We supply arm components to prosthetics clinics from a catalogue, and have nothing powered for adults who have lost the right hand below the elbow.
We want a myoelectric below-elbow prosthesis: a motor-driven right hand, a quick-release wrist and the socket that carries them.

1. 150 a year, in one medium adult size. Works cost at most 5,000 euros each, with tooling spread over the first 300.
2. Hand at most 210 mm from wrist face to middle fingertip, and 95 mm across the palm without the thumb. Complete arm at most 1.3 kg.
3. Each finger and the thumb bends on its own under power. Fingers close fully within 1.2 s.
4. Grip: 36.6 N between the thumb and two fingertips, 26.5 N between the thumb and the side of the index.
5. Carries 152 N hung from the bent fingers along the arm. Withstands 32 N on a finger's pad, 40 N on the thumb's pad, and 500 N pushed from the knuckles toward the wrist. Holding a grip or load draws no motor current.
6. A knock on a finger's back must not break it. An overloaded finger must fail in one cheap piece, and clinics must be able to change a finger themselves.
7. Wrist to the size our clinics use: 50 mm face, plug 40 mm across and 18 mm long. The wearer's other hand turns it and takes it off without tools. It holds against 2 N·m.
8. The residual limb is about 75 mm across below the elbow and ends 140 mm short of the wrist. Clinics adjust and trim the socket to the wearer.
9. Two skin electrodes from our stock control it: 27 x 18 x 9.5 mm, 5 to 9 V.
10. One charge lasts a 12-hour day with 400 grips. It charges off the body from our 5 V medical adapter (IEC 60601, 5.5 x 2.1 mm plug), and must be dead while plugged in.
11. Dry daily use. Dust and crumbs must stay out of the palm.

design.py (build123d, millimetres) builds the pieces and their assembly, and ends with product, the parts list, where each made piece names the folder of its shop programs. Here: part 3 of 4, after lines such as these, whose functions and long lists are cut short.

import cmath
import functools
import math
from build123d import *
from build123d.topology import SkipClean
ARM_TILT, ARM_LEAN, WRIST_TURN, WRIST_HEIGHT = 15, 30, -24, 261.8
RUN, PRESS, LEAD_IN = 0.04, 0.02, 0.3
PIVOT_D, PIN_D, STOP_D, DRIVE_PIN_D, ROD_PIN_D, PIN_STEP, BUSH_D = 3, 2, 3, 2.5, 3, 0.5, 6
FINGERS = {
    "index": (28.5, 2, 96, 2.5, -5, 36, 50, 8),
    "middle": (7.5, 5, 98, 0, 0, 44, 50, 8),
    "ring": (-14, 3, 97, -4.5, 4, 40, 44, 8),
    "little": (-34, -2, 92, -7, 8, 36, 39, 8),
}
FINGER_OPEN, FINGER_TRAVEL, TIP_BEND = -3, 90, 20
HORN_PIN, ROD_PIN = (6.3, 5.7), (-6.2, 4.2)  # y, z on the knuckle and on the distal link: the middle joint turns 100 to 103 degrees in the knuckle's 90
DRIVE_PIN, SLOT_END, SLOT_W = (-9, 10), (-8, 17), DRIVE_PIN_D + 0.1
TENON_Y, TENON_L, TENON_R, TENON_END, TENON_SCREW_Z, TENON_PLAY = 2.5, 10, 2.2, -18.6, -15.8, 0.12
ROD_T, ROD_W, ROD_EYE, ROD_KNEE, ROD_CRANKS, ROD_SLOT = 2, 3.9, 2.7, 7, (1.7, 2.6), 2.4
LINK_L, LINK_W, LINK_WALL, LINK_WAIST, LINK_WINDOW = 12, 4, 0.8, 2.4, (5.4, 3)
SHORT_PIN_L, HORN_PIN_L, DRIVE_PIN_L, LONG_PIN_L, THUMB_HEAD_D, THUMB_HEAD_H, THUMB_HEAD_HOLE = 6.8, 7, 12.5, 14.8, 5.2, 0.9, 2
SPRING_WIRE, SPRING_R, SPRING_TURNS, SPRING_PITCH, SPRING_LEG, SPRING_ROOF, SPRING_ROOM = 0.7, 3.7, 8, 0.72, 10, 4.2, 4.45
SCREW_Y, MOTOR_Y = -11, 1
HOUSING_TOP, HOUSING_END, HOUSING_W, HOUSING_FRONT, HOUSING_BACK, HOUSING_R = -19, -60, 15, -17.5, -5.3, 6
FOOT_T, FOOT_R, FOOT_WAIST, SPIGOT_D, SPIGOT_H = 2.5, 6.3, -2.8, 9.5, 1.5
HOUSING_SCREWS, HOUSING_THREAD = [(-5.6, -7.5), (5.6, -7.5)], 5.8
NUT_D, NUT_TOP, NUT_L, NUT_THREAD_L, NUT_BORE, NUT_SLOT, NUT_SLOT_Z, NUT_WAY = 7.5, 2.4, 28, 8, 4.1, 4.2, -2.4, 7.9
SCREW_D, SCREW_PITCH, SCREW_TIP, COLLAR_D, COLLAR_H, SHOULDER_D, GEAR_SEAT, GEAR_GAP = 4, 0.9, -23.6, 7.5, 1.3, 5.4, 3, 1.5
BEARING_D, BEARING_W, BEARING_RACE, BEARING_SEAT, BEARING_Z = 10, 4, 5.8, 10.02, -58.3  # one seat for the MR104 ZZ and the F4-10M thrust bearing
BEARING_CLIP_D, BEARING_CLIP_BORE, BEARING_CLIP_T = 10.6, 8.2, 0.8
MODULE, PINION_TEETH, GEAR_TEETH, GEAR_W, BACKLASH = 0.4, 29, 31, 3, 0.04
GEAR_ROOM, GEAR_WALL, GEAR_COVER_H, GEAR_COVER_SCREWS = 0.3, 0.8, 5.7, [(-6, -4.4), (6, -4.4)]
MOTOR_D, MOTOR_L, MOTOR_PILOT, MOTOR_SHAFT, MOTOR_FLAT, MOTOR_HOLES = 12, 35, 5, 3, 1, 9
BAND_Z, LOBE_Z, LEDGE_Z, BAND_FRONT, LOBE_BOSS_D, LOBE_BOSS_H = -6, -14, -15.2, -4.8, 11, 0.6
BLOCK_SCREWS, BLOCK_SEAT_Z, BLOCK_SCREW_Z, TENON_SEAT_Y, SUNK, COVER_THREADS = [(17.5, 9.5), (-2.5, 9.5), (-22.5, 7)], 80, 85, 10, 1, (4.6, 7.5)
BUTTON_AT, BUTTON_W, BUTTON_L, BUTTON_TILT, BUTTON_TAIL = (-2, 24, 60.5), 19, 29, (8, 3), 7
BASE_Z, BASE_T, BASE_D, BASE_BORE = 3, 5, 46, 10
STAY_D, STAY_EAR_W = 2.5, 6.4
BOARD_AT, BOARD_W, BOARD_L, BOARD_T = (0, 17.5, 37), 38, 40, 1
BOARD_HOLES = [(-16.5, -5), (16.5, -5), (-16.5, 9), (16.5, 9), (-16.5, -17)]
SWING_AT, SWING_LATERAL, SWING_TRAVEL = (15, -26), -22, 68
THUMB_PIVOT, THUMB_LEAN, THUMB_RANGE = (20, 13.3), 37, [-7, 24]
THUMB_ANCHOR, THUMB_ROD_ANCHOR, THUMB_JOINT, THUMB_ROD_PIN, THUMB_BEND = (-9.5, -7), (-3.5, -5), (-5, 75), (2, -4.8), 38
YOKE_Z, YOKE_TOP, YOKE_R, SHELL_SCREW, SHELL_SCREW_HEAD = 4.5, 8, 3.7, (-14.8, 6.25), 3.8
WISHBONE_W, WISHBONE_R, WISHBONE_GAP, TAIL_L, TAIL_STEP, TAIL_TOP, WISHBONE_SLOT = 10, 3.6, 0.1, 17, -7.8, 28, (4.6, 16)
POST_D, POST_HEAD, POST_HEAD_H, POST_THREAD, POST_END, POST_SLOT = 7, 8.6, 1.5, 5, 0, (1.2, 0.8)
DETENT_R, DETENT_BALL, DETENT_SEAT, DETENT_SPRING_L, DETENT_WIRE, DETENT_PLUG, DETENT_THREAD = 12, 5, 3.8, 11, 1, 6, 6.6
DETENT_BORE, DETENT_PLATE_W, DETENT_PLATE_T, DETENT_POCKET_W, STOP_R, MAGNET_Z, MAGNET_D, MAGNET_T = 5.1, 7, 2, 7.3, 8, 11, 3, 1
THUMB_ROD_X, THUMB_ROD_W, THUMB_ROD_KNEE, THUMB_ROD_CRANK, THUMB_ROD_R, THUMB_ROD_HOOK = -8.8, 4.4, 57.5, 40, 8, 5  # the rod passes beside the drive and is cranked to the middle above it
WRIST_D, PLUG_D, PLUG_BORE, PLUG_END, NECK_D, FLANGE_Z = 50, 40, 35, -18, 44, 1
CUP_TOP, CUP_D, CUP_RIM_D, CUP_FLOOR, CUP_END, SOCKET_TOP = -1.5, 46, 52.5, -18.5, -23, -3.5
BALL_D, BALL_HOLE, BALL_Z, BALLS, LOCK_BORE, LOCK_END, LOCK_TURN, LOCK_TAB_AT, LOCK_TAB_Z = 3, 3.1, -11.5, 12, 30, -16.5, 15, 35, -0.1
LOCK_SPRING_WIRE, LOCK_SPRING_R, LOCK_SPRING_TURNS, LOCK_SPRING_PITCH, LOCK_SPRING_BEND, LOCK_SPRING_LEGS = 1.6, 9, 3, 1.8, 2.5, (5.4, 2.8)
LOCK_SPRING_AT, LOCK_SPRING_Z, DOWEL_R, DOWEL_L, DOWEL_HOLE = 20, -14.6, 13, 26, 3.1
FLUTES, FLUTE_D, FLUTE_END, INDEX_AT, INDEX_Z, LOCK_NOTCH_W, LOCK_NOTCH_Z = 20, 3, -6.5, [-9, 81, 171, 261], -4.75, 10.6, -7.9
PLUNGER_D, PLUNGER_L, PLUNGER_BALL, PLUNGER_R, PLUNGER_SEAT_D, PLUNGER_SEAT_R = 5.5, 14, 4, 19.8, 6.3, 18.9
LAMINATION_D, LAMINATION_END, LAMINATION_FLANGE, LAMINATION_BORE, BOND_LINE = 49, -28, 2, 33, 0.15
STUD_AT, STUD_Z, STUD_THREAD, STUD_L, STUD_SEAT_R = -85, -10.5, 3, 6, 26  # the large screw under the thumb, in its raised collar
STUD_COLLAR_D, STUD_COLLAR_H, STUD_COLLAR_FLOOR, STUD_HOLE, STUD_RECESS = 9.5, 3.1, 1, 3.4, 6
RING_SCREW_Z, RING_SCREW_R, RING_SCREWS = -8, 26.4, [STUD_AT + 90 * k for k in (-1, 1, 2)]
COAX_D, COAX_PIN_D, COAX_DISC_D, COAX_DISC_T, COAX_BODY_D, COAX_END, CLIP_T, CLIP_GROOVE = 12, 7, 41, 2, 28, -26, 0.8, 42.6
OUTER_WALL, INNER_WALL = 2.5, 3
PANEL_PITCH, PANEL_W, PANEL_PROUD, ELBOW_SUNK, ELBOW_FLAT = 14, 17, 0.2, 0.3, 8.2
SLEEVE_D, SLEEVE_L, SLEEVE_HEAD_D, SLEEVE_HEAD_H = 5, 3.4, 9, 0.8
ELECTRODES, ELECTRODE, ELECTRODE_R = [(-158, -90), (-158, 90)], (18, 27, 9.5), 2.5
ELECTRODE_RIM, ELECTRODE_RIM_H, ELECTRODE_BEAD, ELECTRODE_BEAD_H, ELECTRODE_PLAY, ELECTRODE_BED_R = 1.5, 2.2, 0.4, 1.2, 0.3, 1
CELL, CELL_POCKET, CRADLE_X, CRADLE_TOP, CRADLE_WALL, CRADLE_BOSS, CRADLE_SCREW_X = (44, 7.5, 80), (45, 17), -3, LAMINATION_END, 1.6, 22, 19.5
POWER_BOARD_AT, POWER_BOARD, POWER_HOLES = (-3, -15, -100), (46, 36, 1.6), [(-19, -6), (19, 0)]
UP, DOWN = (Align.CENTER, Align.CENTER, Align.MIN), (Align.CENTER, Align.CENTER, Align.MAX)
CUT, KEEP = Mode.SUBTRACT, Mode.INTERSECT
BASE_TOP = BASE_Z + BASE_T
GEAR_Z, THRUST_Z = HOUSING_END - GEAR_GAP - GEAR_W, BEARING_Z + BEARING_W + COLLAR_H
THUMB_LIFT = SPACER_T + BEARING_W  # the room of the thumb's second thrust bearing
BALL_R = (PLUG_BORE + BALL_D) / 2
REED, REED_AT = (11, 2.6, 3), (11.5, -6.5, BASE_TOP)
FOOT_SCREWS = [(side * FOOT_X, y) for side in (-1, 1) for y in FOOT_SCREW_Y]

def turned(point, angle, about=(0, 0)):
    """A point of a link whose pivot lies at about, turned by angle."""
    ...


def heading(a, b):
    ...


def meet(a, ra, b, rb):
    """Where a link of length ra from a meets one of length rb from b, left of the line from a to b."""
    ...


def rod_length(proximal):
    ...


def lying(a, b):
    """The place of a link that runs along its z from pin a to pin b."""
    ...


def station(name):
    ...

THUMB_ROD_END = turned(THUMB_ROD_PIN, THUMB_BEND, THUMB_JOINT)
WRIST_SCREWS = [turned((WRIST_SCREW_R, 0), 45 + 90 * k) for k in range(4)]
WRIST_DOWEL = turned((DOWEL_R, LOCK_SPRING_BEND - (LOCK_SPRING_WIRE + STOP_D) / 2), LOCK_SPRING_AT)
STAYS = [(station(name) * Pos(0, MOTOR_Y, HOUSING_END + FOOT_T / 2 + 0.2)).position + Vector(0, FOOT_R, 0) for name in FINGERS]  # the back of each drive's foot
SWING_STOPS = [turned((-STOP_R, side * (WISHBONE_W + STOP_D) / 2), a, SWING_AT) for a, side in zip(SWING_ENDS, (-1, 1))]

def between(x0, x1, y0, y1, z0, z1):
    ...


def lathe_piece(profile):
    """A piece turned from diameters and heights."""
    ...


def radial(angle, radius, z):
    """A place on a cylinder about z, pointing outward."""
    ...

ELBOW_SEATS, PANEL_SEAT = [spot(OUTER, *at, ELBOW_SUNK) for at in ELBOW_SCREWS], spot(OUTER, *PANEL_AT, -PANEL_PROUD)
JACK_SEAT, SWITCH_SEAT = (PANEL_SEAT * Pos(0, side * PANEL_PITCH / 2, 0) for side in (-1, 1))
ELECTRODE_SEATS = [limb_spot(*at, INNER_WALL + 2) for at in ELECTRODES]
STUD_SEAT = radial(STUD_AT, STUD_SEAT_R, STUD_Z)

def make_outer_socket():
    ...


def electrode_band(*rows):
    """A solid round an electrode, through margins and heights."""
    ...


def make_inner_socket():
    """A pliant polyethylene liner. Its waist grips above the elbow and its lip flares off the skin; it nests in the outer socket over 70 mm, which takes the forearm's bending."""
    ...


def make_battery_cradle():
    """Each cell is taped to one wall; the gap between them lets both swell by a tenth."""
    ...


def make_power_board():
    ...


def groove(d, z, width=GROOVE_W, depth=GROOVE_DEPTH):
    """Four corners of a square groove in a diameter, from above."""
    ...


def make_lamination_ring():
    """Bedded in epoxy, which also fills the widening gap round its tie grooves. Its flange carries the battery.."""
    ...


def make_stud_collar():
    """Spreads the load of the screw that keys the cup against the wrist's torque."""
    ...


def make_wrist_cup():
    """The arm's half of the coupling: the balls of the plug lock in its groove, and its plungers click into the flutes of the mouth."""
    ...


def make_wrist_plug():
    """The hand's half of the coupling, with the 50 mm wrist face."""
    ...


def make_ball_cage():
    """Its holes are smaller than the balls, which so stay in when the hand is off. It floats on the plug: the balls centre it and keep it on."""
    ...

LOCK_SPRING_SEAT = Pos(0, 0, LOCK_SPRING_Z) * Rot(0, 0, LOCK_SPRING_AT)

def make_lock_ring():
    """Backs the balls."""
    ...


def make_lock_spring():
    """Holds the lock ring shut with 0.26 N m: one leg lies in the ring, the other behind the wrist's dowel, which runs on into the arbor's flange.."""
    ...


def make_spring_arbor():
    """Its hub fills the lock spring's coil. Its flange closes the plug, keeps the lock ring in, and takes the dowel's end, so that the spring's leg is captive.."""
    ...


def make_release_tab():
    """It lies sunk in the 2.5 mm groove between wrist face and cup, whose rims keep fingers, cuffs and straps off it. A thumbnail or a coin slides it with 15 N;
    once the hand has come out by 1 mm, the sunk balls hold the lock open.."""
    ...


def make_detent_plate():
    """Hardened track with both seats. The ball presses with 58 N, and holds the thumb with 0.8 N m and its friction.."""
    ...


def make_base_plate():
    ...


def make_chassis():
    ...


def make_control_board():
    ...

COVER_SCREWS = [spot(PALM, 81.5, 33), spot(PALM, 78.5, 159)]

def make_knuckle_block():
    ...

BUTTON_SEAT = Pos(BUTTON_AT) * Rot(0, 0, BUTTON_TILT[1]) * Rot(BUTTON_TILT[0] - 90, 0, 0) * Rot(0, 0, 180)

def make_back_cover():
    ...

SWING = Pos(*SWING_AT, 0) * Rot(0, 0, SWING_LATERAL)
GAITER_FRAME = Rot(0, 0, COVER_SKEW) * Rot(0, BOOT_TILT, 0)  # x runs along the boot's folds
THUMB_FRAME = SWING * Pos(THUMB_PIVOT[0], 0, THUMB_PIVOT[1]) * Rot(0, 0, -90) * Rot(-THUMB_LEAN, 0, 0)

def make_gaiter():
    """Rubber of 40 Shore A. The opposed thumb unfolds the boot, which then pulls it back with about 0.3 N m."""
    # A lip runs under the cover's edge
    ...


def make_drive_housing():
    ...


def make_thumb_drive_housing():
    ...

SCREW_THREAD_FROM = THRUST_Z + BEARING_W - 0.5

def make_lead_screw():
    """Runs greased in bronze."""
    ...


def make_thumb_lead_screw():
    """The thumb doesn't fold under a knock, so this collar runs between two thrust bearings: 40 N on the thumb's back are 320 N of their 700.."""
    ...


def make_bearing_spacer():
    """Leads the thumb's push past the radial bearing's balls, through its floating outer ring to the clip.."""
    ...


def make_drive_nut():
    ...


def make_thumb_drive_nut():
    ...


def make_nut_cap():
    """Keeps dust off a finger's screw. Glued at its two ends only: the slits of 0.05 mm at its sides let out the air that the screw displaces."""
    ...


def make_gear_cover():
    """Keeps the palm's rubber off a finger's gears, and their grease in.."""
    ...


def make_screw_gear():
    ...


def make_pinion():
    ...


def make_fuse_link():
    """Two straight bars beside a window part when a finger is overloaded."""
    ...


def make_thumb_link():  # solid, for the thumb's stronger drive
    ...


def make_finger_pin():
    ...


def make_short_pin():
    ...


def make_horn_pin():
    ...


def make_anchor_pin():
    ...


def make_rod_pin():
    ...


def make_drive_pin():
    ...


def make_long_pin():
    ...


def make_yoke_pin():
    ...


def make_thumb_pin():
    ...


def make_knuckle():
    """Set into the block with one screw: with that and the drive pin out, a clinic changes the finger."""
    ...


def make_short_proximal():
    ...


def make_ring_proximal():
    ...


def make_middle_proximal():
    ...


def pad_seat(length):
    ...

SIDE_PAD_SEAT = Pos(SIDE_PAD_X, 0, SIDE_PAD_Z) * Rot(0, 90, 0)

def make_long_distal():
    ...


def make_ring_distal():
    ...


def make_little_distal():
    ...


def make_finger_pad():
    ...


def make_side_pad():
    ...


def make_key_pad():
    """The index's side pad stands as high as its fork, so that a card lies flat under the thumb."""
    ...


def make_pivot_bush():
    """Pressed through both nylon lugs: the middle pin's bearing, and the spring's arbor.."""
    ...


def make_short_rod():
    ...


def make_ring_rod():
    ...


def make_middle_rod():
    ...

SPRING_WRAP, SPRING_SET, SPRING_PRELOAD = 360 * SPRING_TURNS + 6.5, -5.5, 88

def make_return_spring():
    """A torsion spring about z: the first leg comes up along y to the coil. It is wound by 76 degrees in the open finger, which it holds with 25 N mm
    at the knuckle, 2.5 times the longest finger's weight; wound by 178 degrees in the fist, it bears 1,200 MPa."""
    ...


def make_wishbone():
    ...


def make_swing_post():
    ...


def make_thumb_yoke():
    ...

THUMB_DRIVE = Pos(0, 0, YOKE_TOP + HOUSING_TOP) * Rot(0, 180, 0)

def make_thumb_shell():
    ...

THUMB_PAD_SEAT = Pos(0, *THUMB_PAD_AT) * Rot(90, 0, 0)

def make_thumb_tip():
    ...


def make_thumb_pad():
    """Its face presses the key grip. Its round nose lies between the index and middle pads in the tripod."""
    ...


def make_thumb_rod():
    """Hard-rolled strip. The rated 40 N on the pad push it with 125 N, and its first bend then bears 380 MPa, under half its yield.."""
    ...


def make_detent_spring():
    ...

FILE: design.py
# ---------------------------------------------------------------- bought parts
def screw(d, length, head, key, top):
    """A screw with its shank toward -z, a turned head and a hexagon socket."""
    with BuildPart() as piece:
        add(lathe_piece([(0, -length), (0.8 * d, -length), (d, 0.1 * d - length), *head, (0, top)]))
        with BuildSketch(Plane.XY.offset(top)):
            RegularPolygon(key / 2, 6, major_radius=False)
        extrude(amount=-0.4 * d, mode=CUT)
    return piece.part


def cap_screw(d, length):  # ISO 4762
    head = {2: 3.8, 2.5: 4.5, 3: 5.5}[d]
    return screw(d, length, [(d, 0), (head, 0), (head, 0.9 * d), (head - 0.2 * d, d)], d - 0.5, d)


def flat_screw(d, length):  # ISO 10642
    return screw(d, length, [(d, -0.62 * d), (2.24 * d, 0)], 0.65 * d, 0)


def pan_screw(d, length):
    head = 2 * d if d <= 2 else 1.9 * d
    return screw(d, length, [(d, 0), (head, 0), (head, 0.36 * d), (0.85 * head, 0.65 * d), (0.6 * head, 0.8 * d)], 0.7 * d, 0.8 * d)


def button_screw(d, length):  # ISO 7380
    return screw(d, length, [(d, 0), (1.9 * d, 0), (1.9 * d, 0.08 * d), (1.72 * d, 0.22 * d), (1.3 * d, 0.42 * d), (0.8 * d, 0.55 * d)], 0.62 * d, 0.55 * d)


def set_screw(d, length):  # ISO 4026
    return screw(d, length, [(d, 0)], d / 2, 0)


def tube(bore, d, length):
    return lathe_piece([(bore, 0), (d, 0), (d, length), (bore, length)])


def ball(d):
    with BuildPart() as piece:
        Sphere(d / 2)
    return piece.part


INDEX_BALL_R = math.sqrt(PLUG_D ** 2 - FLUTE_D ** 2) / 2 - math.sqrt(PLUNGER_BALL ** 2 - FLUTE_D ** 2) / 2


def make_plunger():
    """The body of a ball plunger, with z as its radius in the wrist; its collar takes the spring's thrust."""
    d, collar, bore, tail, floor = PLUNGER_D + PRESS, PLUNGER_SEAT_D - 0.1, PLUNGER_BALL + RUN, PLUNGER_R - PLUNGER_L, PLUNGER_R - PLUNGER_BALL
    return lathe_piece([(0, tail), (d - 2 * LEAD_IN, tail), (d, tail + LEAD_IN), (d, PLUNGER_SEAT_R), (collar, PLUNGER_SEAT_R), (collar, PLUNGER_R - LEAD_IN),
                        (d - 1, PLUNGER_R), (PLUNGER_BALL - 0.3, PLUNGER_R), (bore, PLUNGER_R - LEAD_IN), (bore, floor), (0, floor)])


def make_gearmotor():
    """Planetary stage, coreless motor and encoder, from the face at z = 0."""
    with BuildPart() as motor:
        add(lathe_piece([(0, MOTOR_L), (MOTOR_D - 1, MOTOR_L), (MOTOR_D, MOTOR_L - 0.5), *groove(MOTOR_D, MOTOR_L - 4, 0.4, 0.2), *groove(MOTOR_D, 8, 0.4, 0.2), (MOTOR_D, 0), (MOTOR_PILOT - RUN, 0),
                         (MOTOR_PILOT - RUN, -1.5), (MOTOR_SHAFT + 0.02, -1.5), (MOTOR_SHAFT + 0.02, 4), (5, 4), (5, 6), (0, 6)]))
        with GridLocations(MOTOR_HOLES, 0, 2, 1):
            Cylinder(0.8, 3.5, align=UP, mode=CUT)
    return motor.part


def make_motor_shaft():
    end, d = -FOOT_T - GEAR_GAP - GEAR_W, MOTOR_SHAFT - RUN
    with BuildPart() as shaft:
        add(lathe_piece([(0, end), (d - 0.4, end), (d, end + 0.2), (d, 4.05), (4.9, 4.05), (4.9, 5.95), (0, 5.95)]))
        add(between(MOTOR_FLAT - RUN / 2, d, -d, d, end, -2), mode=CUT)
    return shaft.part


def make_coaxial_socket():
    """Four contact rings round a bore; its flange is bonded under the wrist face, and its neck guards the leads."""
    roof = FLANGE_Z + 0.5
    return lathe_piece([(0, BASE_Z), (BASE_BORE - 2, BASE_Z), (BASE_BORE - 2, BASE_TOP + 0.5), (BASE_BORE - 0.2, BASE_TOP + 0.5), (BASE_BORE - 0.2, BASE_Z),
                        (COAX_D - RUN, BASE_Z), (COAX_D - RUN, roof), (COAX_D + 2, roof), (COAX_D + 2, -1), (COAX_D - 1, -1), (COAX_D - 1, -15), (COAX_PIN_D + 0.1, -15), (COAX_PIN_D + 0.1, -1), (0, -1)])


def make_coaxial_plug():
    """Its back takes the battery's plug and both electrodes' plugs, and passes the electrodes' own supply on to them."""
    disc, back = COAX_DISC_D + 0.06, CUP_FLOOR - COAX_DISC_T
    return lathe_piece([(0, -2), (COAX_PIN_D - 2, -2), (COAX_PIN_D, -3), (COAX_PIN_D, -16), (COAX_D, -16), (COAX_D, CUP_FLOOR), (disc - 2 * LEAD_IN, CUP_FLOOR), (disc, CUP_FLOOR - LEAD_IN), (disc, back),
                        (COAX_BODY_D, back), (COAX_BODY_D, COAX_END), (0, COAX_END)])


def snap_ring(bore, d, thickness, gap):
    with BuildPart() as ring:
        add(tube(bore, d, thickness))
        with Locations((d / 2, 0)):
            Box(d / 2, gap, 4, mode=CUT)
    return ring.part


def make_program_button():
    with BuildPart() as button:
        with BuildSketch():
            Ellipse(BUTTON_W / 2, BUTTON_L / 2)
        extrude(amount=1.3)
        # Eight sunk fields round the key
        with BuildSketch(Plane.XY.offset(1.3)):
            Ellipse(BUTTON_W / 2 - 0.9, BUTTON_L / 2 - 0.9)
            Circle(6.8, mode=CUT)
            for angle in (0, 45, 90, 135):
                Rectangle(40, 1, rotation=angle, mode=CUT)
        extrude(amount=-0.4, mode=CUT)
        with Locations((0, 0, 1.3)):
            Cone(5.8, 4, 0.6, align=UP)
        with Locations((0, -BUTTON_TAIL, 0)):
            Cylinder(2, 2.4, align=DOWN)
    return button.part


def rounded_box(width, length, height, radius):
    with BuildPart() as piece:
        with BuildSketch():
            RectangleRounded(width, length, radius)
        extrude(amount=height)
    return piece.part


def make_electrode():
    """A suction-socket electrode, snapped in from the skin's side: its rim seals the window and takes the limb's push, and its bead keeps it in."""
    bead = ELECTRODE_RIM_H + INNER_WALL + ELECTRODE_PLAY
    with BuildPart() as electrode:
        add(rounded_box(*ELECTRODE[:2], ELECTRODE[2] - 0.5, ELECTRODE_R))
        add(electrode_band((0, 0), (ELECTRODE_RIM, ELECTRODE_RIM_H - 0.5), (ELECTRODE_RIM, ELECTRODE_RIM_H)))
        add(electrode_band((ELECTRODE_BEAD, bead), (0, bead + ELECTRODE_BEAD_H)))
        with GridLocations(0, 9, 1, 3):
            Box(13, 4.5, 0.5, align=DOWN)
    return electrode.part


def make_sleeve_nut():
    """Its end bears on the outer socket, and its thin head lies on the liner."""
    end = -SLEEVE_L - SLEEVE_HEAD_H
    return lathe_piece([(4, 0), (SLEEVE_D + 2 * RUN, 0), (SLEEVE_D + 2 * RUN, -SLEEVE_L), (SLEEVE_HEAD_D, -SLEEVE_L), (SLEEVE_HEAD_D, -SLEEVE_L - 0.2), (SLEEVE_HEAD_D - 3, end), (4, end)])


def make_charge_socket():  # 5.5 x 2.1 barrel socket with a break contact, M8
    return lathe_piece([(0, -13), (6.5, -13), (6.5, -8), (8, -8), (8, 0), (10, 0), (10, 1.5), (9, 2), (5.6, 2), (5.6, -7), (2, -7), (2, 1), (0, 1)])


def thin_nut(d):  # ISO 4035
    with BuildPart() as nut:
        with BuildSketch():
            RegularPolygon({5: 8, 6: 10, 8: 13}[d] / 2, 6, major_radius=False)
            Circle(d / 2, mode=CUT)
        extrude(amount=d / 2)
    return nut.part


def make_power_switch():
    return lathe_piece([(0, -12), (6, -12), (6, 0), (7.4, 0), (7.4, 0.7), (4.6, 0.9), (4.4, 2), (0, 2.3)])


# ---------------------------------------------------------------- places
ARM = Pos(0, 0, WRIST_HEIGHT) * Rot(ARM_TILT, ARM_LEAN, 0)
HAND = ARM * Rot(0, 0, WRIST_TURN)
ACROSS, FLIP, IN_MESH = Rot(0, 90, 0), Rot(180, 0, 0), Rot(0, 0, 90)


def finger_places(name):
    """Where the links of one finger stand, and its nut, pins and spring."""
    proximal, distal, closed = FINGERS[name][5:]
    root, angle = HAND * station(name), FINGER_OPEN + closed
    joint, drive = turned((0, proximal), angle), turned(DRIVE_PIN, angle)
    rod = meet(HORN_PIN, rod_length(proximal), joint, math.hypot(*ROD_PIN))
    nut = (SCREW_Y, drive[1] - math.sqrt(LINK_L ** 2 - (drive[0] - SCREW_Y) ** 2))
    tip = root * Pos(0, *joint) * Rot(heading(joint, rod) - heading((0, 0), ROD_PIN), 0, 0)
    coil = Plane((-SPRING_PITCH * SPRING_TURNS / 2, 0, 0), (0, 1, 0), (1, 0, 0)).location
    return dict(root=root, proximal=root * Rot(angle, 0, 0), distal=tip, pad=tip * pad_seat(distal), rod=root * lying(HORN_PIN, rod), rod_pin=root * Pos(0, *rod),
                nut=root * Pos(0, *nut), link=root * lying(nut, drive), drive_pin=root * Pos(0, *drive), spring=root * Pos(0, *joint) * Rot(angle - SPRING_SET, 0, 0) * coil)


def thumb_places():
    frame = HAND * THUMB_FRAME
    nut = (SCREW_Y, THUMB_ANCHOR[1] + math.sqrt(LINK_L ** 2 - (THUMB_ANCHOR[0] - SCREW_Y) ** 2))
    return dict(frame=frame, root=frame * THUMB_DRIVE, nut=frame * Pos(0, *nut) * Rot(0, 180, 0), link=frame * lying(nut, THUMB_ANCHOR), drive_pin=frame * Pos(0, *THUMB_ANCHOR),
                tip=frame * Pos(0, *THUMB_JOINT) * Rot(THUMB_BEND, 0, 0), rod=frame * Pos(0, *THUMB_ROD_ANCHOR), rod_pin=frame * Pos(0, *THUMB_ROD_END))


def at(place, *point):
    return [round(v, 7) for v in (place * Pos(*(point or (0, 0, 0)))).position]


def way(place, *direction):
    return [round(v, 9) for v in ((place * Pos(*direction)).position - place.position).normalized()]


DETENT_BALL_Z = BASE_TOP + math.sqrt(DETENT_BALL ** 2 - DETENT_SEAT ** 2) / 2
DETENT_TOP = DETENT_BALL_Z + DETENT_BALL / 2 + DETENT_SPRING_L

if __name__ == "__main__":
    fingers, thumb = [finger_places(name) for name in FINGERS], thumb_places()
    index, middle, ring, little = fingers
    drives = fingers + [thumb]
    motors = [d["root"] * Pos(0, MOTOR_Y, HOUSING_END + FOOT_T) for d in drives]
    screws = [d["root"] * Pos(0, SCREW_Y, 0) for d in drives]
    thrusts = [place * Pos(0, 0, THRUST_Z) for place in screws[:4]] + [screws[4] * Pos(0, 0, THRUST_Z + THUMB_LIFT) * side for side in (Pos(), Pos(0, 0, -COLLAR_H) * FLIP)]
    stays = [HAND * Pos(stay) * Rot(-90, 0, 0) for stay in STAYS]
    plungers = [HAND * radial(a, 0, INDEX_Z) for a in INDEX_AT]
    swing, detent = HAND * SWING, HAND * SWING * Pos(-DETENT_R, 0, 0)
    board, power_board = HAND * Pos(BOARD_AT) * Rot(0, 0, 180) * Rot(90, 0, 0), ARM * Pos(POWER_BOARD_AT) * Rot(90, 0, 0)
    cradle = ARM * Pos(CRADLE_X, 0, CRADLE_TOP)
    cells = [cradle * Pos(0, side * ((CELL_POCKET[1] - CELL[1]) / 2 - 0.05), -CRADLE_BOSS - CELL[2]) for side in (-1, 1)]

    housing, lead_screw, nut, gear, pinion, link = make_drive_housing(), make_lead_screw(), make_drive_nut(), make_screw_gear(), make_pinion(), make_fuse_link()
    motor, shaft, bearing_in, bearing_out = make_gearmotor(), make_motor_shaft(), tube(SCREW_D, BEARING_RACE, BEARING_W), tube(BEARING_RACE + 0.1, BEARING_D, BEARING_W)
    shaft_washer, housing_washer = tube(SCREW_D, BEARING_D - 0.2, BEARING_W / 2 - 0.05), tube(SCREW_D + 0.2, BEARING_D, BEARING_W / 2)
    bearing_clip, gear_cover, bush, horn_pin = snap_ring(BEARING_CLIP_BORE, BEARING_CLIP_D, BEARING_CLIP_T, 3), make_gear_cover(), make_pivot_bush(), make_horn_pin()
    knuckle, short_proximal, long_distal, short_rod, pad, spring = make_knuckle(), make_short_proximal(), make_long_distal(), make_short_rod(), make_finger_pad(), make_return_spring()
    finger_pin, short_pin, eye_pin, drive_pin, long_pin = make_finger_pin(), make_short_pin(), make_rod_pin(), make_drive_pin(), make_long_pin()

    assembly = Compound(children=[
        ARM * make_outer_socket(),  # Outer socket-1
        ARM * make_inner_socket(),  # Inner socket-1
        *[ARM * seat * Pos(0, 0, ELBOW_SUNK - OUTER_WALL - 0.08) * make_sleeve_nut() for seat in ELBOW_SEATS],  # Socket insert
        *[ARM * seat * button_screw(4, 6) for seat in ELBOW_SEATS],  # Socket screw
        *[ARM * seat * make_electrode() for seat in ELECTRODE_SEATS],  # Electrode
        ARM * JACK_SEAT * make_charge_socket(),  # Charge socket-1
        ARM * JACK_SEAT * Pos(0, 0, -OUTER_WALL) * FLIP * thin_nut(8),  # Charge socket nut-1
        ARM * SWITCH_SEAT * make_power_switch(),  # Power switch-1
        ARM * SWITCH_SEAT * Pos(0, 0, -OUTER_WALL) * FLIP * thin_nut(6),  # Power switch nut-1
        cradle * make_battery_cradle(),  # Battery cradle-1
        *[ARM * Pos(side * CRADLE_SCREW_X, 0, LAMINATION_END + LAMINATION_FLANGE) * pan_screw(2.9, 9.5) for side in (-1, 1)],  # Cradle screw
        *[place * rounded_box(*CELL, 1.5) for place in cells],  # Cell
        power_board * make_power_board(),  # Power board-1
        *[power_board * Pos(x, y, POWER_BOARD[2]) * pan_screw(2.2, 6.5) for x, y in POWER_HOLES],  # Power board screw
        ARM * make_lamination_ring(),  # Lamination ring-1
        ARM * make_wrist_cup(),  # Wrist cup-1
        *[ARM * radial(a, RING_SCREW_R, RING_SCREW_Z) * flat_screw(2.5, 6) for a in RING_SCREWS],  # Ring screw
        ARM * STUD_SEAT * make_stud_collar(),  # Stud collar-1
        ARM * STUD_SEAT * Pos(0, 0, STUD_COLLAR_FLOOR) * cap_screw(STUD_THREAD, STUD_L),  # Stud screw-1
        ARM * make_coaxial_plug(),  # Coaxial plug-1
        ARM * Pos(0, 0, CUP_FLOOR - COAX_DISC_T - CLIP_T - 0.1) * snap_ring(COAX_DISC_D - 2, CLIP_GROOVE, CLIP_T, 8),  # Retaining ring-1

        HAND * make_wrist_plug(),  # Wrist plug-1
        HAND * make_ball_cage(),  # Ball cage-1
        *[HAND * radial(360 * k / BALLS, BALL_R, BALL_Z) * ball(BALL_D) for k in range(BALLS)],  # Wrist ball
        *[place * make_plunger() for place in plungers],  # Wrist plunger
        *[place * Pos(0, 0, INDEX_BALL_R) * ball(PLUNGER_BALL) for place in plungers],  # Wrist plunger ball
        HAND * make_lock_ring(),  # Lock ring-1
        HAND * LOCK_SPRING_SEAT * make_lock_spring(),  # Lock spring-1
        HAND * make_spring_arbor(),  # Spring arbor-1
        HAND * Pos(*WRIST_DOWEL, BASE_TOP - DOWEL_L) * tube(0, STOP_D, DOWEL_L),  # Wrist dowel-1
        HAND * radial(LOCK_TAB_AT, 0, LOCK_TAB_Z) * make_release_tab(),  # Release tab-1
        HAND * make_coaxial_socket(),  # Coaxial socket-1
        HAND * make_base_plate(),  # Base plate-1
        *[HAND * Pos(x, y, FLANGE_Z + 0.5) * FLIP * cap_screw(3, 6) for x, y in WRIST_SCREWS],  # Wrist screw
        HAND * make_chassis(),  # Chassis-1
        *[HAND * Pos(x, y, BASE_Z + 0.1) * FLIP * flat_screw(3, 10) for x, y in FOOT_SCREWS],  # Chassis screw
        HAND * make_knuckle_block(),  # Knuckle block-1
        *[HAND * Pos(x, y, BLOCK_SCREW_Z) * cap_screw(2.5, 10) for x, y in BLOCK_SCREWS],  # Block screw
        stays[2] * Pos(0, 0, 6) * set_screw(STAY_D, 6),  # Stay screw-1
        stays[1] * Pos(0, 0, 4) * set_screw(STAY_D, 4),  # Short stay screw-1
        *[stays[k] * Pos(0, 0, 8) * set_screw(STAY_D, 8) for k in (0, 3)],  # Long stay screw
        board * make_control_board(),  # Control board-1
        *[board * Pos(x, y, BOARD_T) * pan_screw(2, 4) for x, y in BOARD_HOLES],  # Board screw
        HAND * Pos(REED_AT) * rounded_box(*REED, 0.5),  # Reed switch-1

        HAND * make_back_cover(),  # Back cover-1
        *[HAND * seat * flat_screw(2, 5) for seat in COVER_SCREWS],  # Cover screw
        HAND * BUTTON_SEAT * make_program_button(),  # Program button-1
        HAND * GAITER_FRAME * make_gaiter(),  # Gaiter-1

        *[f["root"] * housing for f in fingers],  # Drive housing
        thumb["root"] * make_thumb_drive_housing(),  # Thumb drive housing-1
        *[place * motor for place in motors[:4]],  # Finger motor
        *[place * IN_MESH * shaft for place in motors[:4]],  # Finger motor shaft
        motors[4] * motor,  # Thumb motor-1
        motors[4] * IN_MESH * shaft,  # Thumb motor shaft-1
        *[place * Pos(side * MOTOR_HOLES / 2, 0, -FOOT_T) * FLIP * pan_screw(1.6, 5) for place in motors for side in (-1, 1)],  # Motor screw
        *[d["root"] * Pos(0, MOTOR_Y, GEAR_Z) * IN_MESH * pinion for d in drives],  # Pinion
        *[place * Pos(0, 0, GEAR_Z) * IN_MESH * gear for place in screws],  # Screw gear
        *[place * lead_screw for place in screws[:4]],  # Lead screw
        screws[4] * make_thumb_lead_screw(),  # Thumb lead screw-1
        screws[4] * Pos(0, 0, BEARING_Z + BEARING_W) * make_bearing_spacer(),  # Bearing spacer-1
        *[place * Pos(0, 0, BEARING_Z) * bearing_in for place in screws],  # Bearing inner ring
        *[place * Pos(0, 0, BEARING_Z) * bearing_out for place in screws],  # Bearing outer ring
        *[place * shaft_washer for place in thrusts],  # Thrust bearing shaft washer
        *[place * Pos(0, 0, BEARING_W / 2) * housing_washer for place in thrusts],  # Thrust bearing housing washer
        *[place * Pos(0, 0, BEARING_Z - BEARING_CLIP_T - 0.05) * bearing_clip for place in screws],  # Bearing clip
        *[f["root"] * Pos(0, 0, HOUSING_END) * gear_cover for f in fingers],  # Gear cover
        *[f["root"] * Pos(x, y, HOUSING_END - GEAR_COVER_H) * FLIP * pan_screw(1.6, 8) for f in fingers for x, y in GEAR_COVER_SCREWS],  # Gear cover screw
        *[f["nut"] * nut for f in fingers],  # Drive nut
        *[f["nut"] * Pos(0, 0, NUT_SLOT_Z) * make_nut_cap() for f in fingers],  # Nut cap
        thumb["nut"] * make_thumb_drive_nut(),  # Thumb drive nut-1
        *[f["link"] * link for f in fingers],  # Fuse link
        thumb["link"] * make_thumb_link(),  # Thumb link-1
        *[f["drive_pin"] * ACROSS * drive_pin for f in fingers],  # Drive pin
        thumb["drive_pin"] * ACROSS * make_anchor_pin(),  # Anchor pin-1
        *[d["nut"] * ACROSS * short_pin for d in drives],  # Short pin
        *[f["root"] * Pos(x, y, LOBE_Z) * flat_screw(2, 10) for f in fingers for x, y in HOUSING_SCREWS],  # Drive screw

        *[f["root"] * knuckle for f in fingers],  # Knuckle
        *[f["root"] * Pos(0, TENON_SEAT_Y, TENON_SCREW_Z) * Rot(-90, 0, 0) * flat_screw(2, 10) for f in fingers],  # Knuckle screw
        *[f["proximal"] * short_proximal for f in (index, little)],  # Short proximal
        middle["proximal"] * make_middle_proximal(),  # Middle proximal-1
        ring["proximal"] * make_ring_proximal(),  # Ring proximal-1
        *[f["distal"] * long_distal for f in (index, middle)],  # Long distal
        ring["distal"] * make_ring_distal(),  # Ring distal-1
        little["distal"] * make_little_distal(),  # Little distal-1
        *[f["rod"] * short_rod for f in (index, little)],  # Short rod
        middle["rod"] * make_middle_rod(),  # Middle rod-1
        ring["rod"] * make_ring_rod(),  # Ring rod-1
        *[f["pad"] * pad for f in fingers],  # Finger pad
        *[f["spring"] * spring for f in fingers],  # Return spring
        *[f[pivot] * ACROSS * finger_pin for pivot in ("root", "distal") for f in fingers],  # Finger pin
        *[f["distal"] * ACROSS * bush for f in fingers],  # Pivot bush
        *[place * ACROSS * horn_pin for place in [f["rod"] for f in fingers] + [thumb["rod_pin"]]],  # Horn pin
        *[f["rod_pin"] * ACROSS * eye_pin for f in fingers],  # Rod pin
        index["distal"] * SIDE_PAD_SEAT * make_key_pad(),  # Key pad-1
        *[f["distal"] * SIDE_PAD_SEAT * make_side_pad() for f in fingers[1:]],  # Side pad

        swing * make_wishbone(),  # Wishbone-1
        swing * make_swing_post(),  # Swing post-1
        HAND * Pos(*SWING_AT, BASE_Z) * Rot(0, 0, 30) * FLIP * thin_nut(POST_THREAD),  # Swing post nut-1
        *[HAND * Pos(x, y, BASE_Z + 0.5) * tube(0, STOP_D, 8) for x, y in SWING_STOPS],  # Stop pin
        HAND * Pos(0, 0, BASE_TOP - DETENT_PLATE_T) * make_detent_plate(),  # Detent plate-1
        detent * Pos(0, 0, DETENT_BALL_Z) * ball(DETENT_BALL),  # Detent ball-1
        detent * Pos(0, 0, DETENT_TOP - DETENT_SPRING_L) * make_detent_spring(),  # Detent spring-1
        detent * Pos(0, 0, DETENT_TOP + 5) * set_screw(DETENT_PLUG, 5),  # Detent screw-1
        swing * Pos(-TAIL_L, 0, MAGNET_Z) * ACROSS * tube(0, MAGNET_D, MAGNET_T),  # Magnet-1
        thumb["frame"] * make_thumb_yoke(),  # Thumb yoke-1
        *[thumb["frame"] * Pos(x, y, YOKE_Z) * FLIP * pan_screw(2, 8) for x, y in HOUSING_SCREWS],  # Yoke screw
        thumb["frame"] * ACROSS * make_yoke_pin(),  # Yoke pin-1
        thumb["frame"] * make_thumb_shell(),  # Thumb shell-1
        *[thumb["frame"] * Pos(side * HOUSING_W / 2, *SHELL_SCREW) * Rot(0, side * 90, 0) * cap_screw(2, 3) for side in (-1, 1)],  # Shell screw
        thumb["tip"] * make_thumb_tip(),  # Thumb tip-1
        thumb["tip"] * make_thumb_pad(),  # Thumb pad-1
        thumb["tip"] * ACROSS * make_thumb_pin(),  # Thumb pin-1
        thumb["rod"] * make_thumb_rod(),  # Thumb rod-1
        thumb["rod"] * Pos(THUMB_ROD_X + (LONG_PIN_L - ROD_T) / 2, 0, 0) * ACROSS * long_pin,  # Long pin-1
    ])

    # ------------------------------------------------------------ product
    def made(name, material, finish, **more):
        return {name: {"folder": name.lower().replace(" ", "_"), "material": material, "finish": finish, **more}}

    def copies(name, *numbers):
        return [f"{name}-{n}" for n in numbers]

    def every(name, count):
        return copies(name, *range(1, count + 1))

    def put(names, place=None, direction=(0, 0, 1), travel=30):
        step = {"put": [names] if isinstance(names, str) else names}
        return step | ({"from": way(place, *direction), "travel": travel} if place else {})

    def led(names, place, *moves):
        return put(names) | {"path": [[round(v * Vector(m).length, 4) for v in way(place, *m)] for m in moves]}

    def hinge(name, on, moves, place, axis=(1, 0, 0), **more):
        return {"name": name, "type": "hinge", "on": on, "moves": moves, "at": at(place), "axis": way(place, *axis), **more}

    def loop(first, second, place):
        return {"between": [first, second], "at": at(place), "axis": way(place, 1, 0, 0)}

    def thread(d, start, end, male=False):
        return {"male": male, "d": d, "pitch": {1.6: 0.35, 2: 0.4, SCREW_D: SCREW_PITCH, 5: 0.8, 6: 0.75, 8: 1}[d], "from": list(start), "to": list(end)}

    X, Y, Z, BACK_X, BACK_Y, BACK_Z = (1, 0, 0), (0, 1, 0), (0, 0, 1), (-1, 0, 0), (0, -1, 0), (0, 0, -1)
    ALLOY, STEEL, PIN_STEEL, BLACK = "aluminium 7075-T6", "stainless steel 303", "stainless steel 420", "#1d1e22 plastic"
    MOTOR_THREADS = [thread(1.6, (side * MOTOR_HOLES / 2, 0, 0), (side * MOTOR_HOLES / 2, 0, 3.5)) for side in (-1, 1)]
    FINGER_MOTOR = "DC gear motor 12 x 35, coreless with encoder, 13:1 planetary; at 7.4 V 1350 rpm, 82 mNm and 1.9 A at stall"
    THUMB_MOTOR = "DC gear motor 12 x 35, coreless with encoder, 18:1 planetary; at 7.4 V 975 rpm, 114 mNm and 1.9 A at stall"
    BEARING, THRUST_BEARING = "ball bearing MR104 ZZ, 4 x 10 x 4", "thrust ball bearing F4-10M, 4 x 10 x 4, static rating 0.7 kN"
    PLUNGER = "spring plunger with ball, smooth body 5.5 x 14 with a 6.2 collar, stroke 1.2, 25 to 39 N"
    pieces = {
        **made("Outer socket", "PA6", "#353433 plastic"),
        **made("Inner socket", "LDPE", "#2b2c2f plastic"),
        **made("Battery cradle", "PA12", "white plastic"),
        **made("Power board", "FR4", "green plastic"),
        **made("Lamination ring", "aluminium 6061-T6", "aluminium"),
        **made("Stud collar", STEEL, "stainless steel"),
        **made("Wrist cup", PIN_STEEL, "stainless steel"),
        **made("Wrist plug", ALLOY, "aluminium"),
        **made("Ball cage", "phosphor bronze", "bronze"),
        **made("Lock ring", ALLOY, "aluminium"),
        **made("Lock spring", "stainless spring steel 301", "stainless steel"),
        **made("Spring arbor", "acetal (POM)", "black plastic"),
        **made("Release tab", PIN_STEEL, "stainless steel"),
        **made("Base plate", ALLOY, "aluminium", threads=[thread(POST_THREAD, (*SWING_AT, BASE_TOP), (*SWING_AT, BASE_Z))]),
        **made("Chassis", ALLOY, "aluminium"),
        **made("Knuckle block", "aluminium A356", "aluminium"),
        **made("Control board", "FR4", "green plastic"),
        **made("Back cover", "PA12", BLACK),
        **made("Gaiter", "rubber NBR", "#41464f rubber"),
        **made("Drive housing", ALLOY, "aluminium"),
        **made("Pinion", STEEL, "stainless steel"),
        **made("Screw gear", "brass C360", "brass"),
        **made("Lead screw", STEEL, "stainless steel", threads=[thread(SCREW_D, (0, 0, SCREW_TIP), (0, 0, SCREW_THREAD_FROM), True)]),
        **made("Gear cover", "PA12", "white plastic"),
        **made("Drive nut", "phosphor bronze", "nickel", threads=[thread(SCREW_D, (0, 0, -NUT_L), (0, 0, NUT_THREAD_L - NUT_L))]),
        **made("Nut cap", "stainless spring steel 301", "stainless steel"),
        **made("Thumb drive housing", ALLOY, "aluminium"),
        **made("Thumb lead screw", STEEL, "stainless steel", threads=[thread(SCREW_D, (0, 0, SCREW_TIP), (0, 0, SCREW_THREAD_FROM + THUMB_LIFT), True)]),
        **made("Thumb drive nut", "phosphor bronze", "nickel", threads=[thread(SCREW_D, (0, 0, THUMB_LIFT - NUT_L), (0, 0, THUMB_LIFT + NUT_THREAD_L - NUT_L))]),
        **made("Bearing spacer", STEEL, "stainless steel"),
        **made("Fuse link", "brass C360", "brass"),
        **made("Thumb link", "brass C360", "brass"),
        **made("Knuckle", "aluminium A356", "aluminium"),
        **{k: v for size in ("Short", "Middle", "Ring") for k, v in (made(f"{size} proximal", "aluminium A356", "polished aluminium") | made(f"{size} rod", ALLOY, "#1d1e22 metal")).items()},
        **{k: v for size in ("Long", "Ring", "Little") for k, v in made(f"{size} distal", "PA12", BLACK).items()},
        **{k: v for kind in ("Drive", "Anchor", "Short", "Horn", "Rod", "Finger", "Yoke", "Thumb", "Long") for k, v in made(f"{kind} pin", PIN_STEEL, "stainless steel").items()},
        **made("Finger pad", "rubber NBR", "#50545c rubber"),
        **made("Key pad", "rubber NBR", "#2c2e33 rubber"),
        **made("Side pad", "rubber NBR", "#2c2e33 rubber"),
        **made("Pivot bush", "phosphor bronze", "bronze"),
        **made("Return spring", "stainless spring steel 301", "stainless steel"),
        **made("Wishbone", "brass C360", "brass"),
        **made("Swing post", PIN_STEEL, "stainless steel", threads=[thread(POST_THREAD, (0, 0, POST_END), (0, 0, BASE_TOP - 1.2), True)]),
        **made("Detent spring", "spring steel", "steel"),
        **made("Detent plate", PIN_STEEL, "stainless steel"),
        **made("Thumb yoke", ALLOY, "aluminium"),
        **made("Thumb shell", "PA12", BLACK),
        **made("Thumb tip", "PA12", BLACK),
        **made("Thumb pad", "rubber NBR", "#50545c rubber"),
        **made("Thumb rod", "stainless spring steel 301", "stainless steel"),
        "Finger motor": {"bought": FINGER_MOTOR, "finish": "steel", "grams": 19, "threads": MOTOR_THREADS},
        "Finger motor shaft": {"bought": FINGER_MOTOR, "finish": "steel", "grams": 0.5},
        "Thumb motor": {"bought": THUMB_MOTOR, "finish": "steel", "grams": 20, "threads": MOTOR_THREADS},
        "Thumb motor shaft": {"bought": THUMB_MOTOR, "finish": "steel", "grams": 0.5},
        "Bearing inner ring": {"bought": BEARING, "finish": "steel", "grams": 0.5},
        "Bearing outer ring": {"bought": BEARING, "finish": "steel", "grams": 0.9},
        "Thrust bearing shaft washer": {"bought": THRUST_BEARING, "finish": "steel", "grams": 0.8},
        "Thrust bearing housing washer": {"bought": THRUST_BEARING, "finish": "steel", "grams": 0.8},
        "Bearing clip": {"bought": "internal retaining ring (plain snap ring) for a 10 mm bore, 0.8 thick", "material": "spring steel", "finish": "steel", "flexible": True},
        "Cell": {"bought": "lithium polymer cell 3.7 V 2200 mAh, 80 x 44 x 7.5, with 8 A protection circuit and thermistor", "finish": "blue plastic", "grams": 50},
        "Electrode": {"bought": "myoelectric suction-socket electrode with amplifier and sealing rim, 27 x 18 x 9.5, 5 to 9 V", "finish": "grey plastic", "grams": 4.5},
        "Charge socket": {"bought": "DC socket 5.5 x 2.1 with break contact, M8 x 1 bush, 12 V 5 A", "finish": "steel", "grams": 3, "threads": [thread(8, (0, 0, 0), (0, 0, -8), True)]},
        "Charge socket nut": {"bought": "ISO4035 M8x1"},
        "Power switch": {"bought": "sealed latching push switch with red and green LEDs in its button, M6 x 0.75 bush, 24 V 0.1 A", "finish": "black plastic", "grams": 2, "threads": [thread(6, (0, 0, 0), (0, 0, -8), True)]},
        "Power switch nut": {"bought": "ISO4035 M6x0.75"},
        "Coaxial plug": {"bought": "4-pole coaxial wrist plug (slip ring pin), 12 V 6 A", "finish": "black plastic", "grams": 8},
        "Coaxial socket": {"bought": "4-pole coaxial wrist socket (slip ring brushes) with leads, 12 V 6 A", "finish": "black plastic", "grams": 4},
        "Program button": {"bought": "oval membrane switch 29 x 19, self-adhesive, with leads", "finish": "#26282a plastic", "grams": 1},
        "Reed switch": {"bought": "moulded reed switch 11 x 2.6 x 3 with leads, 0.5 A", "finish": "black plastic", "grams": 0.3},
        "Retaining ring": {"bought": "internal retaining ring (plain snap ring) for a 41 mm bore, 0.8 thick", "material": "spring steel", "finish": "steel", "flexible": True},
        "Magnet": {"bought": "MAGNET 3x1"},
        "Wrist ball": {"bought": "BALL 3"},
        "Detent ball": {"bought": "BALL 5"},
        "Wrist plunger": {"bought": PLUNGER, "finish": "stainless steel", "grams": 1.4},
        "Wrist plunger ball": {"bought": PLUNGER, "finish": "chrome", "grams": 0.3},
        "Stop pin": {"bought": "ISO2338 3x8"},
        "Swing post nut": {"bought": "ISO4035 M5", "finish": "stainless steel"},
        "Socket insert": {"bought": "flat-head sleeve nut M4 with a knurled 5 mm shank, stainless", "finish": "stainless steel", "grams": 0.5, "threads": [thread(4, (0, 0, 0), (0, 0, -SLEEVE_L - SLEEVE_HEAD_H)) | {"pitch": 0.7}]},
        "Stud screw": {"bought": "ISO4762 M3x6", "finish": "stainless steel"},
        "Socket screw": {"bought": "ISO7380 M4x6", "finish": "stainless steel"},
        "Ring screw": {"bought": "ISO10642 M2.5x6", "finish": "stainless steel"},
        "Cradle screw": {"bought": "TAPPING 2.9x9.5"},
        "Power board screw": {"bought": "TAPPING 2.2x6.5"},
        "Wrist dowel": {"bought": "ISO2338 3x26"},
        "Gear cover screw": {"bought": "ISO7045 M1.6x8"},
        "Wrist screw": {"bought": "ISO4762 M3x6"},
        "Chassis screw": {"bought": "ISO10642 M3x10"},
        "Block screw": {"bought": "ISO4762 M2.5x10", "finish": "stainless steel"},
        "Stay screw": {"bought": "ISO4026 M2.5x6"},
        "Short stay screw": {"bought": "ISO4026 M2.5x4"},
        "Long stay screw": {"bought": "ISO4026 M2.5x8"},
        "Board screw": {"bought": "ISO7045 M2x4"},
        "Cover screw": {"bought": "ISO10642 M2x5"},
        "Motor screw": {"bought": "ISO7045 M1.6x5"},
        "Drive screw": {"bought": "ISO10642 M2x10", "finish": "stainless steel"},
        "Knuckle screw": {"bought": "ISO10642 M2x10", "finish": "stainless steel"},
        "Detent screw": {"bought": "ISO4026 M6x5"},
        "Yoke screw": {"bought": "ISO7045 M2x8"},
        "Shell screw": {"bought": "ISO4762 M2x3"},
    }

    STAY_SCREWS = ["Short stay screw-1", "Stay screw-1", *every("Long stay screw", 2)]
    bodies = {
        "socket": [],
        "hand": ["Wrist plug-1", "Ball cage-1", *every("Wrist ball", BALLS), *every("Wrist plunger", 4), "Wrist dowel-1", "Detent plate-1", "Coaxial socket-1", "Base plate-1", *every("Wrist screw", 4), "Chassis-1", *every("Chassis screw", 4),
                 "Knuckle block-1", *every("Block screw", 3), "Control board-1", *every("Board screw", len(BOARD_HOLES)), "Reed switch-1", "Back cover-1", *every("Cover screw", len(COVER_SCREWS)),
                 "Program button-1", "Gaiter-1", *every("Drive screw", 8), *every("Knuckle", 4), *every("Knuckle screw", 4), *every("Stop pin", 2), "Swing post-1", "Swing post nut-1", "Spring arbor-1", *STAY_SCREWS],
        "lock ring": ["Lock ring-1", "Lock spring-1", "Release tab-1"],
        **{f"plunger ball {n}": [copy] for n, copy in enumerate(every("Wrist plunger ball", 4), 1)},
        "wishbone": ["Wishbone-1", "Detent spring-1", "Detent screw-1", "Magnet-1", "Long pin-1", "Anchor pin-1"],
        "detent ball": ["Detent ball-1"],
        "thumb body": ["Thumb yoke-1", *every("Yoke screw", 2), "Yoke pin-1", "Thumb shell-1", *every("Shell screw", 2), "Thumb pin-1"],
        "thumb tip": ["Thumb tip-1", "Thumb pad-1"],
        "thumb rod": ["Thumb rod-1", "Horn pin-5"],
    }
    # Screws in metal get threadlocker. The liner stretches round the electrodes and the sleeve nuts. Cells are taped in: glue
    joins = [
        ["Lamination ring-1", "Outer socket-1", "glue"], ["Coaxial plug-1", "Wrist cup-1", "press"], ["Wrist dowel-1", "Base plate-1", "press"], ["Detent plate-1", "Base plate-1", "glue"],
        *[[plunger, "Wrist plug-1", "press"] for plunger in every("Wrist plunger", 4)],
        *[[f"Socket insert-{n}", "Inner socket-1", "press"] for n in (1, 2)], *[[f"Electrode-{n}", "Inner socket-1", "snap"] for n in (1, 2)],
        *[[f"Cell-{n}", "Battery cradle-1", "glue"] for n in (1, 2)], *[[f"Stop pin-{n}", "Base plate-1", "press"] for n in (1, 2)],
        ["Coaxial socket-1", "Wrist plug-1", "glue"], ["Reed switch-1", "Base plate-1", "glue"], ["Program button-1", "Back cover-1", "glue"], ["Back cover-1", "Chassis-1", "snap"],
        ["Gaiter-1", "Wrist plug-1", "glue"], ["Gaiter-1", "Knuckle block-1", "glue"],  # both rims lie on tape, which peels off when the gaiter is changed
        ["Magnet-1", "Wishbone-1", "glue"], ["Long pin-1", "Wishbone-1", "press"], ["Anchor pin-1", "Wishbone-1", "press"], ["Horn pin-5", "Thumb rod-1", "press"],
        ["Release tab-1", "Lock ring-1", "press"], ["Spring arbor-1", "Coaxial socket-1", "press"], ["Retaining ring-1", "Wrist cup-1", "snap"], ["Yoke pin-1", "Thumb yoke-1", "press"], ["Thumb pin-1", "Thumb shell-1", "press"], ["Thumb pad-1", "Thumb tip-1", "glue"],
    ]
    joints = [
        hinge("wrist", "socket", "hand", HAND * Pos(0, 0, BALL_Z), Z, holds_by=["Wrist plunger ball-1", "Wrist cup-1"]),
        *[hinge(f"wrist detent {n}", "hand", f"plunger ball {n}", place * Pos(0, 0, INDEX_BALL_R), BACK_Z, type="slide", range=[0, 0.8]) for n, place in enumerate(plungers, 1)],
        hinge("wrist release", "hand", "lock ring", HAND * Pos(0, 0, BALL_Z), BACK_Z, range=[0, LOCK_TURN]),
        hinge("thumb swing", "hand", "wishbone", swing * Pos(0, 0, THUMB_PIVOT[1]), BACK_Z, range=[0, SWING_TRAVEL], holds_by=["Detent ball-1", "Detent plate-1"]),
        hinge("detent", "wishbone", "detent ball", detent * Pos(0, 0, DETENT_BALL_Z), Z, type="slide", range=[0, 1]),
        hinge("thumb", "wishbone", "thumb body", thumb["frame"], range=THUMB_RANGE),
        hinge("thumb tip joint", "thumb body", "thumb tip", thumb["tip"]),
        hinge("thumb rod pivot", "wishbone", "thumb rod", thumb["rod"] * Pos(THUMB_ROD_X, 0, 0)),
    ]
    loops, couples, steps = [loop("thumb rod", "thumb tip", thumb["rod_pin"])], [], {}
    springs = [{"copy": "Detent spring-1", "from": ["wishbone", at(detent, 0, 0, DETENT_TOP)], "to": ["detent ball", at(detent, 0, 0, DETENT_TOP - DETENT_SPRING_L)]},
               {"copy": "Lock spring-1", "from": ["lock ring", at(HAND * LOCK_SPRING_SEAT, LOCK_SPRING_R + LOCK_SPRING_BEND + LOCK_SPRING_LEGS[0], -LOCK_SPRING_BEND, 0)],
                "to": ["hand", at(HAND * LOCK_SPRING_SEAT, LOCK_SPRING_R + LOCK_SPRING_BEND + LOCK_SPRING_LEGS[1], LOCK_SPRING_BEND, LOCK_SPRING_PITCH * LOCK_SPRING_TURNS)]}]

    LINKS = [("Short proximal-1", "Long distal-1", "Short rod-1"), ("Middle proximal-1", "Long distal-2", "Middle rod-1"),
             ("Ring proximal-1", "Ring distal-1", "Ring rod-1"), ("Short proximal-2", "Little distal-1", "Short rod-2")]
    for n, (name, f, (proximal, distal, rod)) in enumerate(zip(FINGERS, fingers, LINKS), 1):
        root_pin, middle_pin, horn_pin, rod_pin = f"Finger pin-{n}", f"Finger pin-{n + 4}", f"Horn pin-{n}", f"Rod pin-{n}"
        closed, flank = FINGERS[name][7], "Key pad-1" if f is index else f"Side pad-{n - 1}"
        bodies |= {f"{name} proximal": [proximal, root_pin, middle_pin, f"Return spring-{n}"], f"{name} distal": [distal, f"Finger pad-{n}", flank, f"Pivot bush-{n}"], f"{name} rod": [rod, horn_pin, rod_pin]}
        joins += [[root_pin, proximal, "press"], [middle_pin, proximal, "press"], [horn_pin, rod, "press"], [rod_pin, rod, "press"], [f"Finger pad-{n}", distal, "glue"],
                  [flank, distal, "glue"], [f"Pivot bush-{n}", distal, "press"]]
        joints += [hinge(name, "hand", f"{name} proximal", f["root"], range=[-closed, FINGER_TRAVEL - closed]),
                   hinge(f"{name} middle joint", f"{name} proximal", f"{name} distal", f["distal"]), hinge(f"{name} rod pivot", "hand", f"{name} rod", f["rod"])]
        loops.append(loop(f"{name} rod", f"{name} distal", f["rod_pin"]))
        springs.append({"copy": f"Return spring-{n}", "from": [f"{name} proximal", at(f["spring"], SPRING_R, -SPRING_LEG, 0)],
                        "to": [f"{name} distal", at(f["spring"] * Rot(0, 0, SPRING_WRAP), SPRING_R, SPRING_LEG, SPRING_PITCH * SPRING_TURNS)]})
        steps[f"{name} finger"] = [
            put(distal), put(f"Finger pad-{n}", f["pad"]), put(flank, f["distal"], X), put(f"Return spring-{n}", f["distal"], BACK_Z), put(f"Pivot bush-{n}", f["distal"], BACK_X),
            put(rod, f["distal"], BACK_Y), put(rod_pin, f["root"], X),
            put(f"Knuckle-{n}", f["root"], BACK_Z), put(horn_pin, f["root"], X), put(proximal, f["proximal"], (0, 1, -0.4), 40), put([root_pin, middle_pin], f["root"], X)]

    MOTORS = [(f"Finger motor-{n}", f"Finger motor shaft-{n}") for n in range(1, 5)] + [("Thumb motor-1", "Thumb motor shaft-1")]
    for n, (name, d, (case, rotor)) in enumerate(zip([*FINGERS, "thumb"], drives, MOTORS), 1):
        carrier, driven = ("thumb body", "wishbone") if d is thumb else ("hand", f"{name} proximal")
        tower, spindle, traveller = (f"Thumb {piece.lower()}-1" if d is thumb else f"{piece}-{n}" for piece in ("Drive housing", "Lead screw", "Drive nut"))
        coupler = "Thumb link-1" if d is thumb else f"Fuse link-{n}"
        root, inner, outer = d["root"], f"Bearing inner ring-{n}", f"Bearing outer ring-{n}"
        running, seated, clip = f"Thrust bearing shaft washer-{n}", f"Thrust bearing housing washer-{n}", f"Bearing clip-{n}"
        bodies[carrier] += [tower, case, outer, seated, clip, *copies("Motor screw", 2 * n - 1, 2 * n)]
        bodies |= {f"{name} nut": [traveller, f"Short pin-{n}"], f"{name} link": [coupler],
                   f"{name} screw": [spindle, f"Screw gear-{n}", inner, running], f"{name} rotor": [rotor, f"Pinion-{n}"]}
        joins += [[inner, spindle, "glue" if d is thumb else "press"], [f"Screw gear-{n}", spindle, "press"], [f"Pinion-{n}", rotor, "glue"],
                  [f"Short pin-{n}", traveller, "press"], [running, spindle, "press"], [clip, tower, "snap"]]
        joints += [hinge(f"{name} stroke", carrier, f"{name} nut", root * Pos(0, SCREW_Y, SCREW_TIP), Z, type="slide"),
                   hinge(f"{name} clevis", f"{name} nut", f"{name} link", d["nut"]),
                   hinge(f"{name} spindle", carrier, f"{name} screw", root * Pos(0, SCREW_Y, HOUSING_END + BEARING_W / 2), Z),
                   hinge(f"{name} motor", carrier, f"{name} rotor", motors[n - 1], Z)]
        loops.append(loop(f"{name} link", driven, d["drive_pin"]))
        couples += [{"follows": f"{name} spindle", "drive": f"{name} stroke", "ratio": -360 / SCREW_PITCH, "between": [spindle, traveller]},
                    {"follows": f"{name} motor", "drive": f"{name} spindle", "ratio": -GEAR_TEETH / PINION_TEETH, "between": [f"Pinion-{n}", f"Screw gear-{n}"]}]
        push_bearing, cap = [], []
        if d is thumb:
            pair = [f"Thrust bearing {washer} washer-{n + 1}" for washer in ("shaft", "housing")]
            bodies["thumb screw"].append(pair[0])
            bodies[carrier] += [pair[1], "Bearing spacer-1"]
            joins.append([pair[0], spindle, "press"])
            push_bearing = [put(pair, root, BACK_Z), put("Bearing spacer-1", root, BACK_Z)]
        else:
            joins += [[outer, tower, "glue"], [f"Nut cap-{n}", traveller, "glue"]]
            bodies[f"{name} nut"].append(f"Nut cap-{n}")
            cap = [put(f"Nut cap-{n}", root, Z)]
        steps[f"{name} drive"] = [
            put(tower), put(traveller, root, BACK_Z, 70), *cap,
            {"group": f"{name} spindle", "steps": [put(spindle), *push_bearing, put([inner, outer], root, BACK_Z), put([running, seated], root, Z, 35)]},
            put(f"@{name} spindle", root, BACK_Z, 50), put(clip, root, BACK_Z), put(f"Screw gear-{n}", root, BACK_Z), put([case, rotor], root, Z, 60),
            put(copies("Motor screw", 2 * n - 1, 2 * n), root, BACK_Z), put(f"Pinion-{n}", root, BACK_Z), put(coupler, root, Z), put(f"Short pin-{n}", root, X)]
        if d is not thumb:
            cover_screws = copies("Gear cover screw", 2 * n - 1, 2 * n)
            bodies["hand"] += [f"Gear cover-{n}", *cover_screws]
            bodies[f"{name} link"].append(f"Drive pin-{n}")
            joins.append([f"Drive pin-{n}", coupler, "press"])
            steps[f"{name} drive"] += [put(f"Gear cover-{n}", root, BACK_Z), put(cover_screws, root, BACK_Z)]

    frame = thumb["frame"]
    steps["thumb drive"] += [led("Thumb yoke-1", frame, (0, 0, -6), (0, 1.5, -12), (0, 0, -12)), put(every("Yoke screw", 2), frame, BACK_Z)]
    hand_steps = [
        put("Base plate-1"), put(every("Stop pin", 2), HAND), put("Wrist dowel-1", HAND, BACK_Z), put("Detent plate-1", HAND), put("Reed switch-1", HAND),
        {"group": "wishbone", "steps": [put("Wishbone-1"), put("Magnet-1", swing, BACK_X)]}, put("@wishbone", HAND), put("Swing post-1", HAND), put("Swing post nut-1", HAND, BACK_Z),
        put("Detent ball-1", HAND), put("Detent spring-1", HAND), put("Detent screw-1", HAND),
        {"group": "thumb drive", "steps": steps["thumb drive"]}, put("@thumb drive", HAND), put(["Yoke pin-1", "Anchor pin-1"], frame, X),
        put("Thumb rod-1", frame, Z, 90), put("Long pin-1", frame, X), put("Thumb shell-1", frame, Z, 90), put("Shell screw-1", frame, BACK_X, 12), put("Shell screw-2", frame, X),
        {"group": "thumb tip", "steps": [put("Thumb tip-1"), put("Thumb pad-1", thumb["tip"] * THUMB_PAD_SEAT)]}, put("@thumb tip", frame), put(["Thumb pin-1", "Horn pin-5"], frame, X),
        {"group": "drive block", "steps": [
            put("Knuckle block-1"),
            *[step for n, (name, f) in enumerate(zip(FINGERS, fingers), 1) for step in (
                {"group": f"{name} drive", "steps": steps[f"{name} drive"]}, led(f"@{name} drive", f["root"], (0, 0, -33), (0, -40, 0)), put(copies("Drive screw", 2 * n - 1, 2 * n), f["root"]))],
            put("Chassis-1", HAND, Y), put(every("Block screw", 3), HAND), put(STAY_SCREWS, HAND, Y)]},
        put("@drive block", HAND, Z, 100), put(every("Chassis screw", 4), HAND, BACK_Z),
        {"group": "wrist plug", "steps": [put("Wrist plug-1"), put("Coaxial socket-1", HAND, BACK_Z), put("Ball cage-1", HAND, BACK_Z)]},
        put("@wrist plug", HAND, BACK_Z), put(every("Wrist screw", 4), HAND, BACK_Z), put("Control board-1", board), put(every("Board screw", len(BOARD_HOLES)), board),
        {"put": ["Gaiter-1"], "in_place": "opened"},  # stretched over thumb and palm
        # The inner fingers first, each drive pin from the nearer edge of the hand, so that the press has a straight way to it
        *[step for n, side in ((2, X), (3, BACK_X), (1, X), (4, BACK_X)) for name, f in [(list(FINGERS)[n - 1], fingers[n - 1])] for step in (
            {"group": f"{name} finger", "steps": steps[f"{name} finger"]}, put(f"@{name} finger", f["root"], Z, 110), put(f"Knuckle screw-{n}", f["root"], Y),
            put(f"Drive pin-{n}", f["root"], side, 60))],
        {"group": "cover", "steps": [put("Back cover-1"), put("Program button-1", HAND * BUTTON_SEAT)]}, put("@cover", HAND, Y, 40),
        *[put(f"Cover screw-{n}", HAND * seat) for n, seat in enumerate(COVER_SCREWS, 1)],
        *[put([f"Wrist plunger-{n}", f"Wrist plunger ball-{n}"], place) for n, place in enumerate(plungers, 1)],
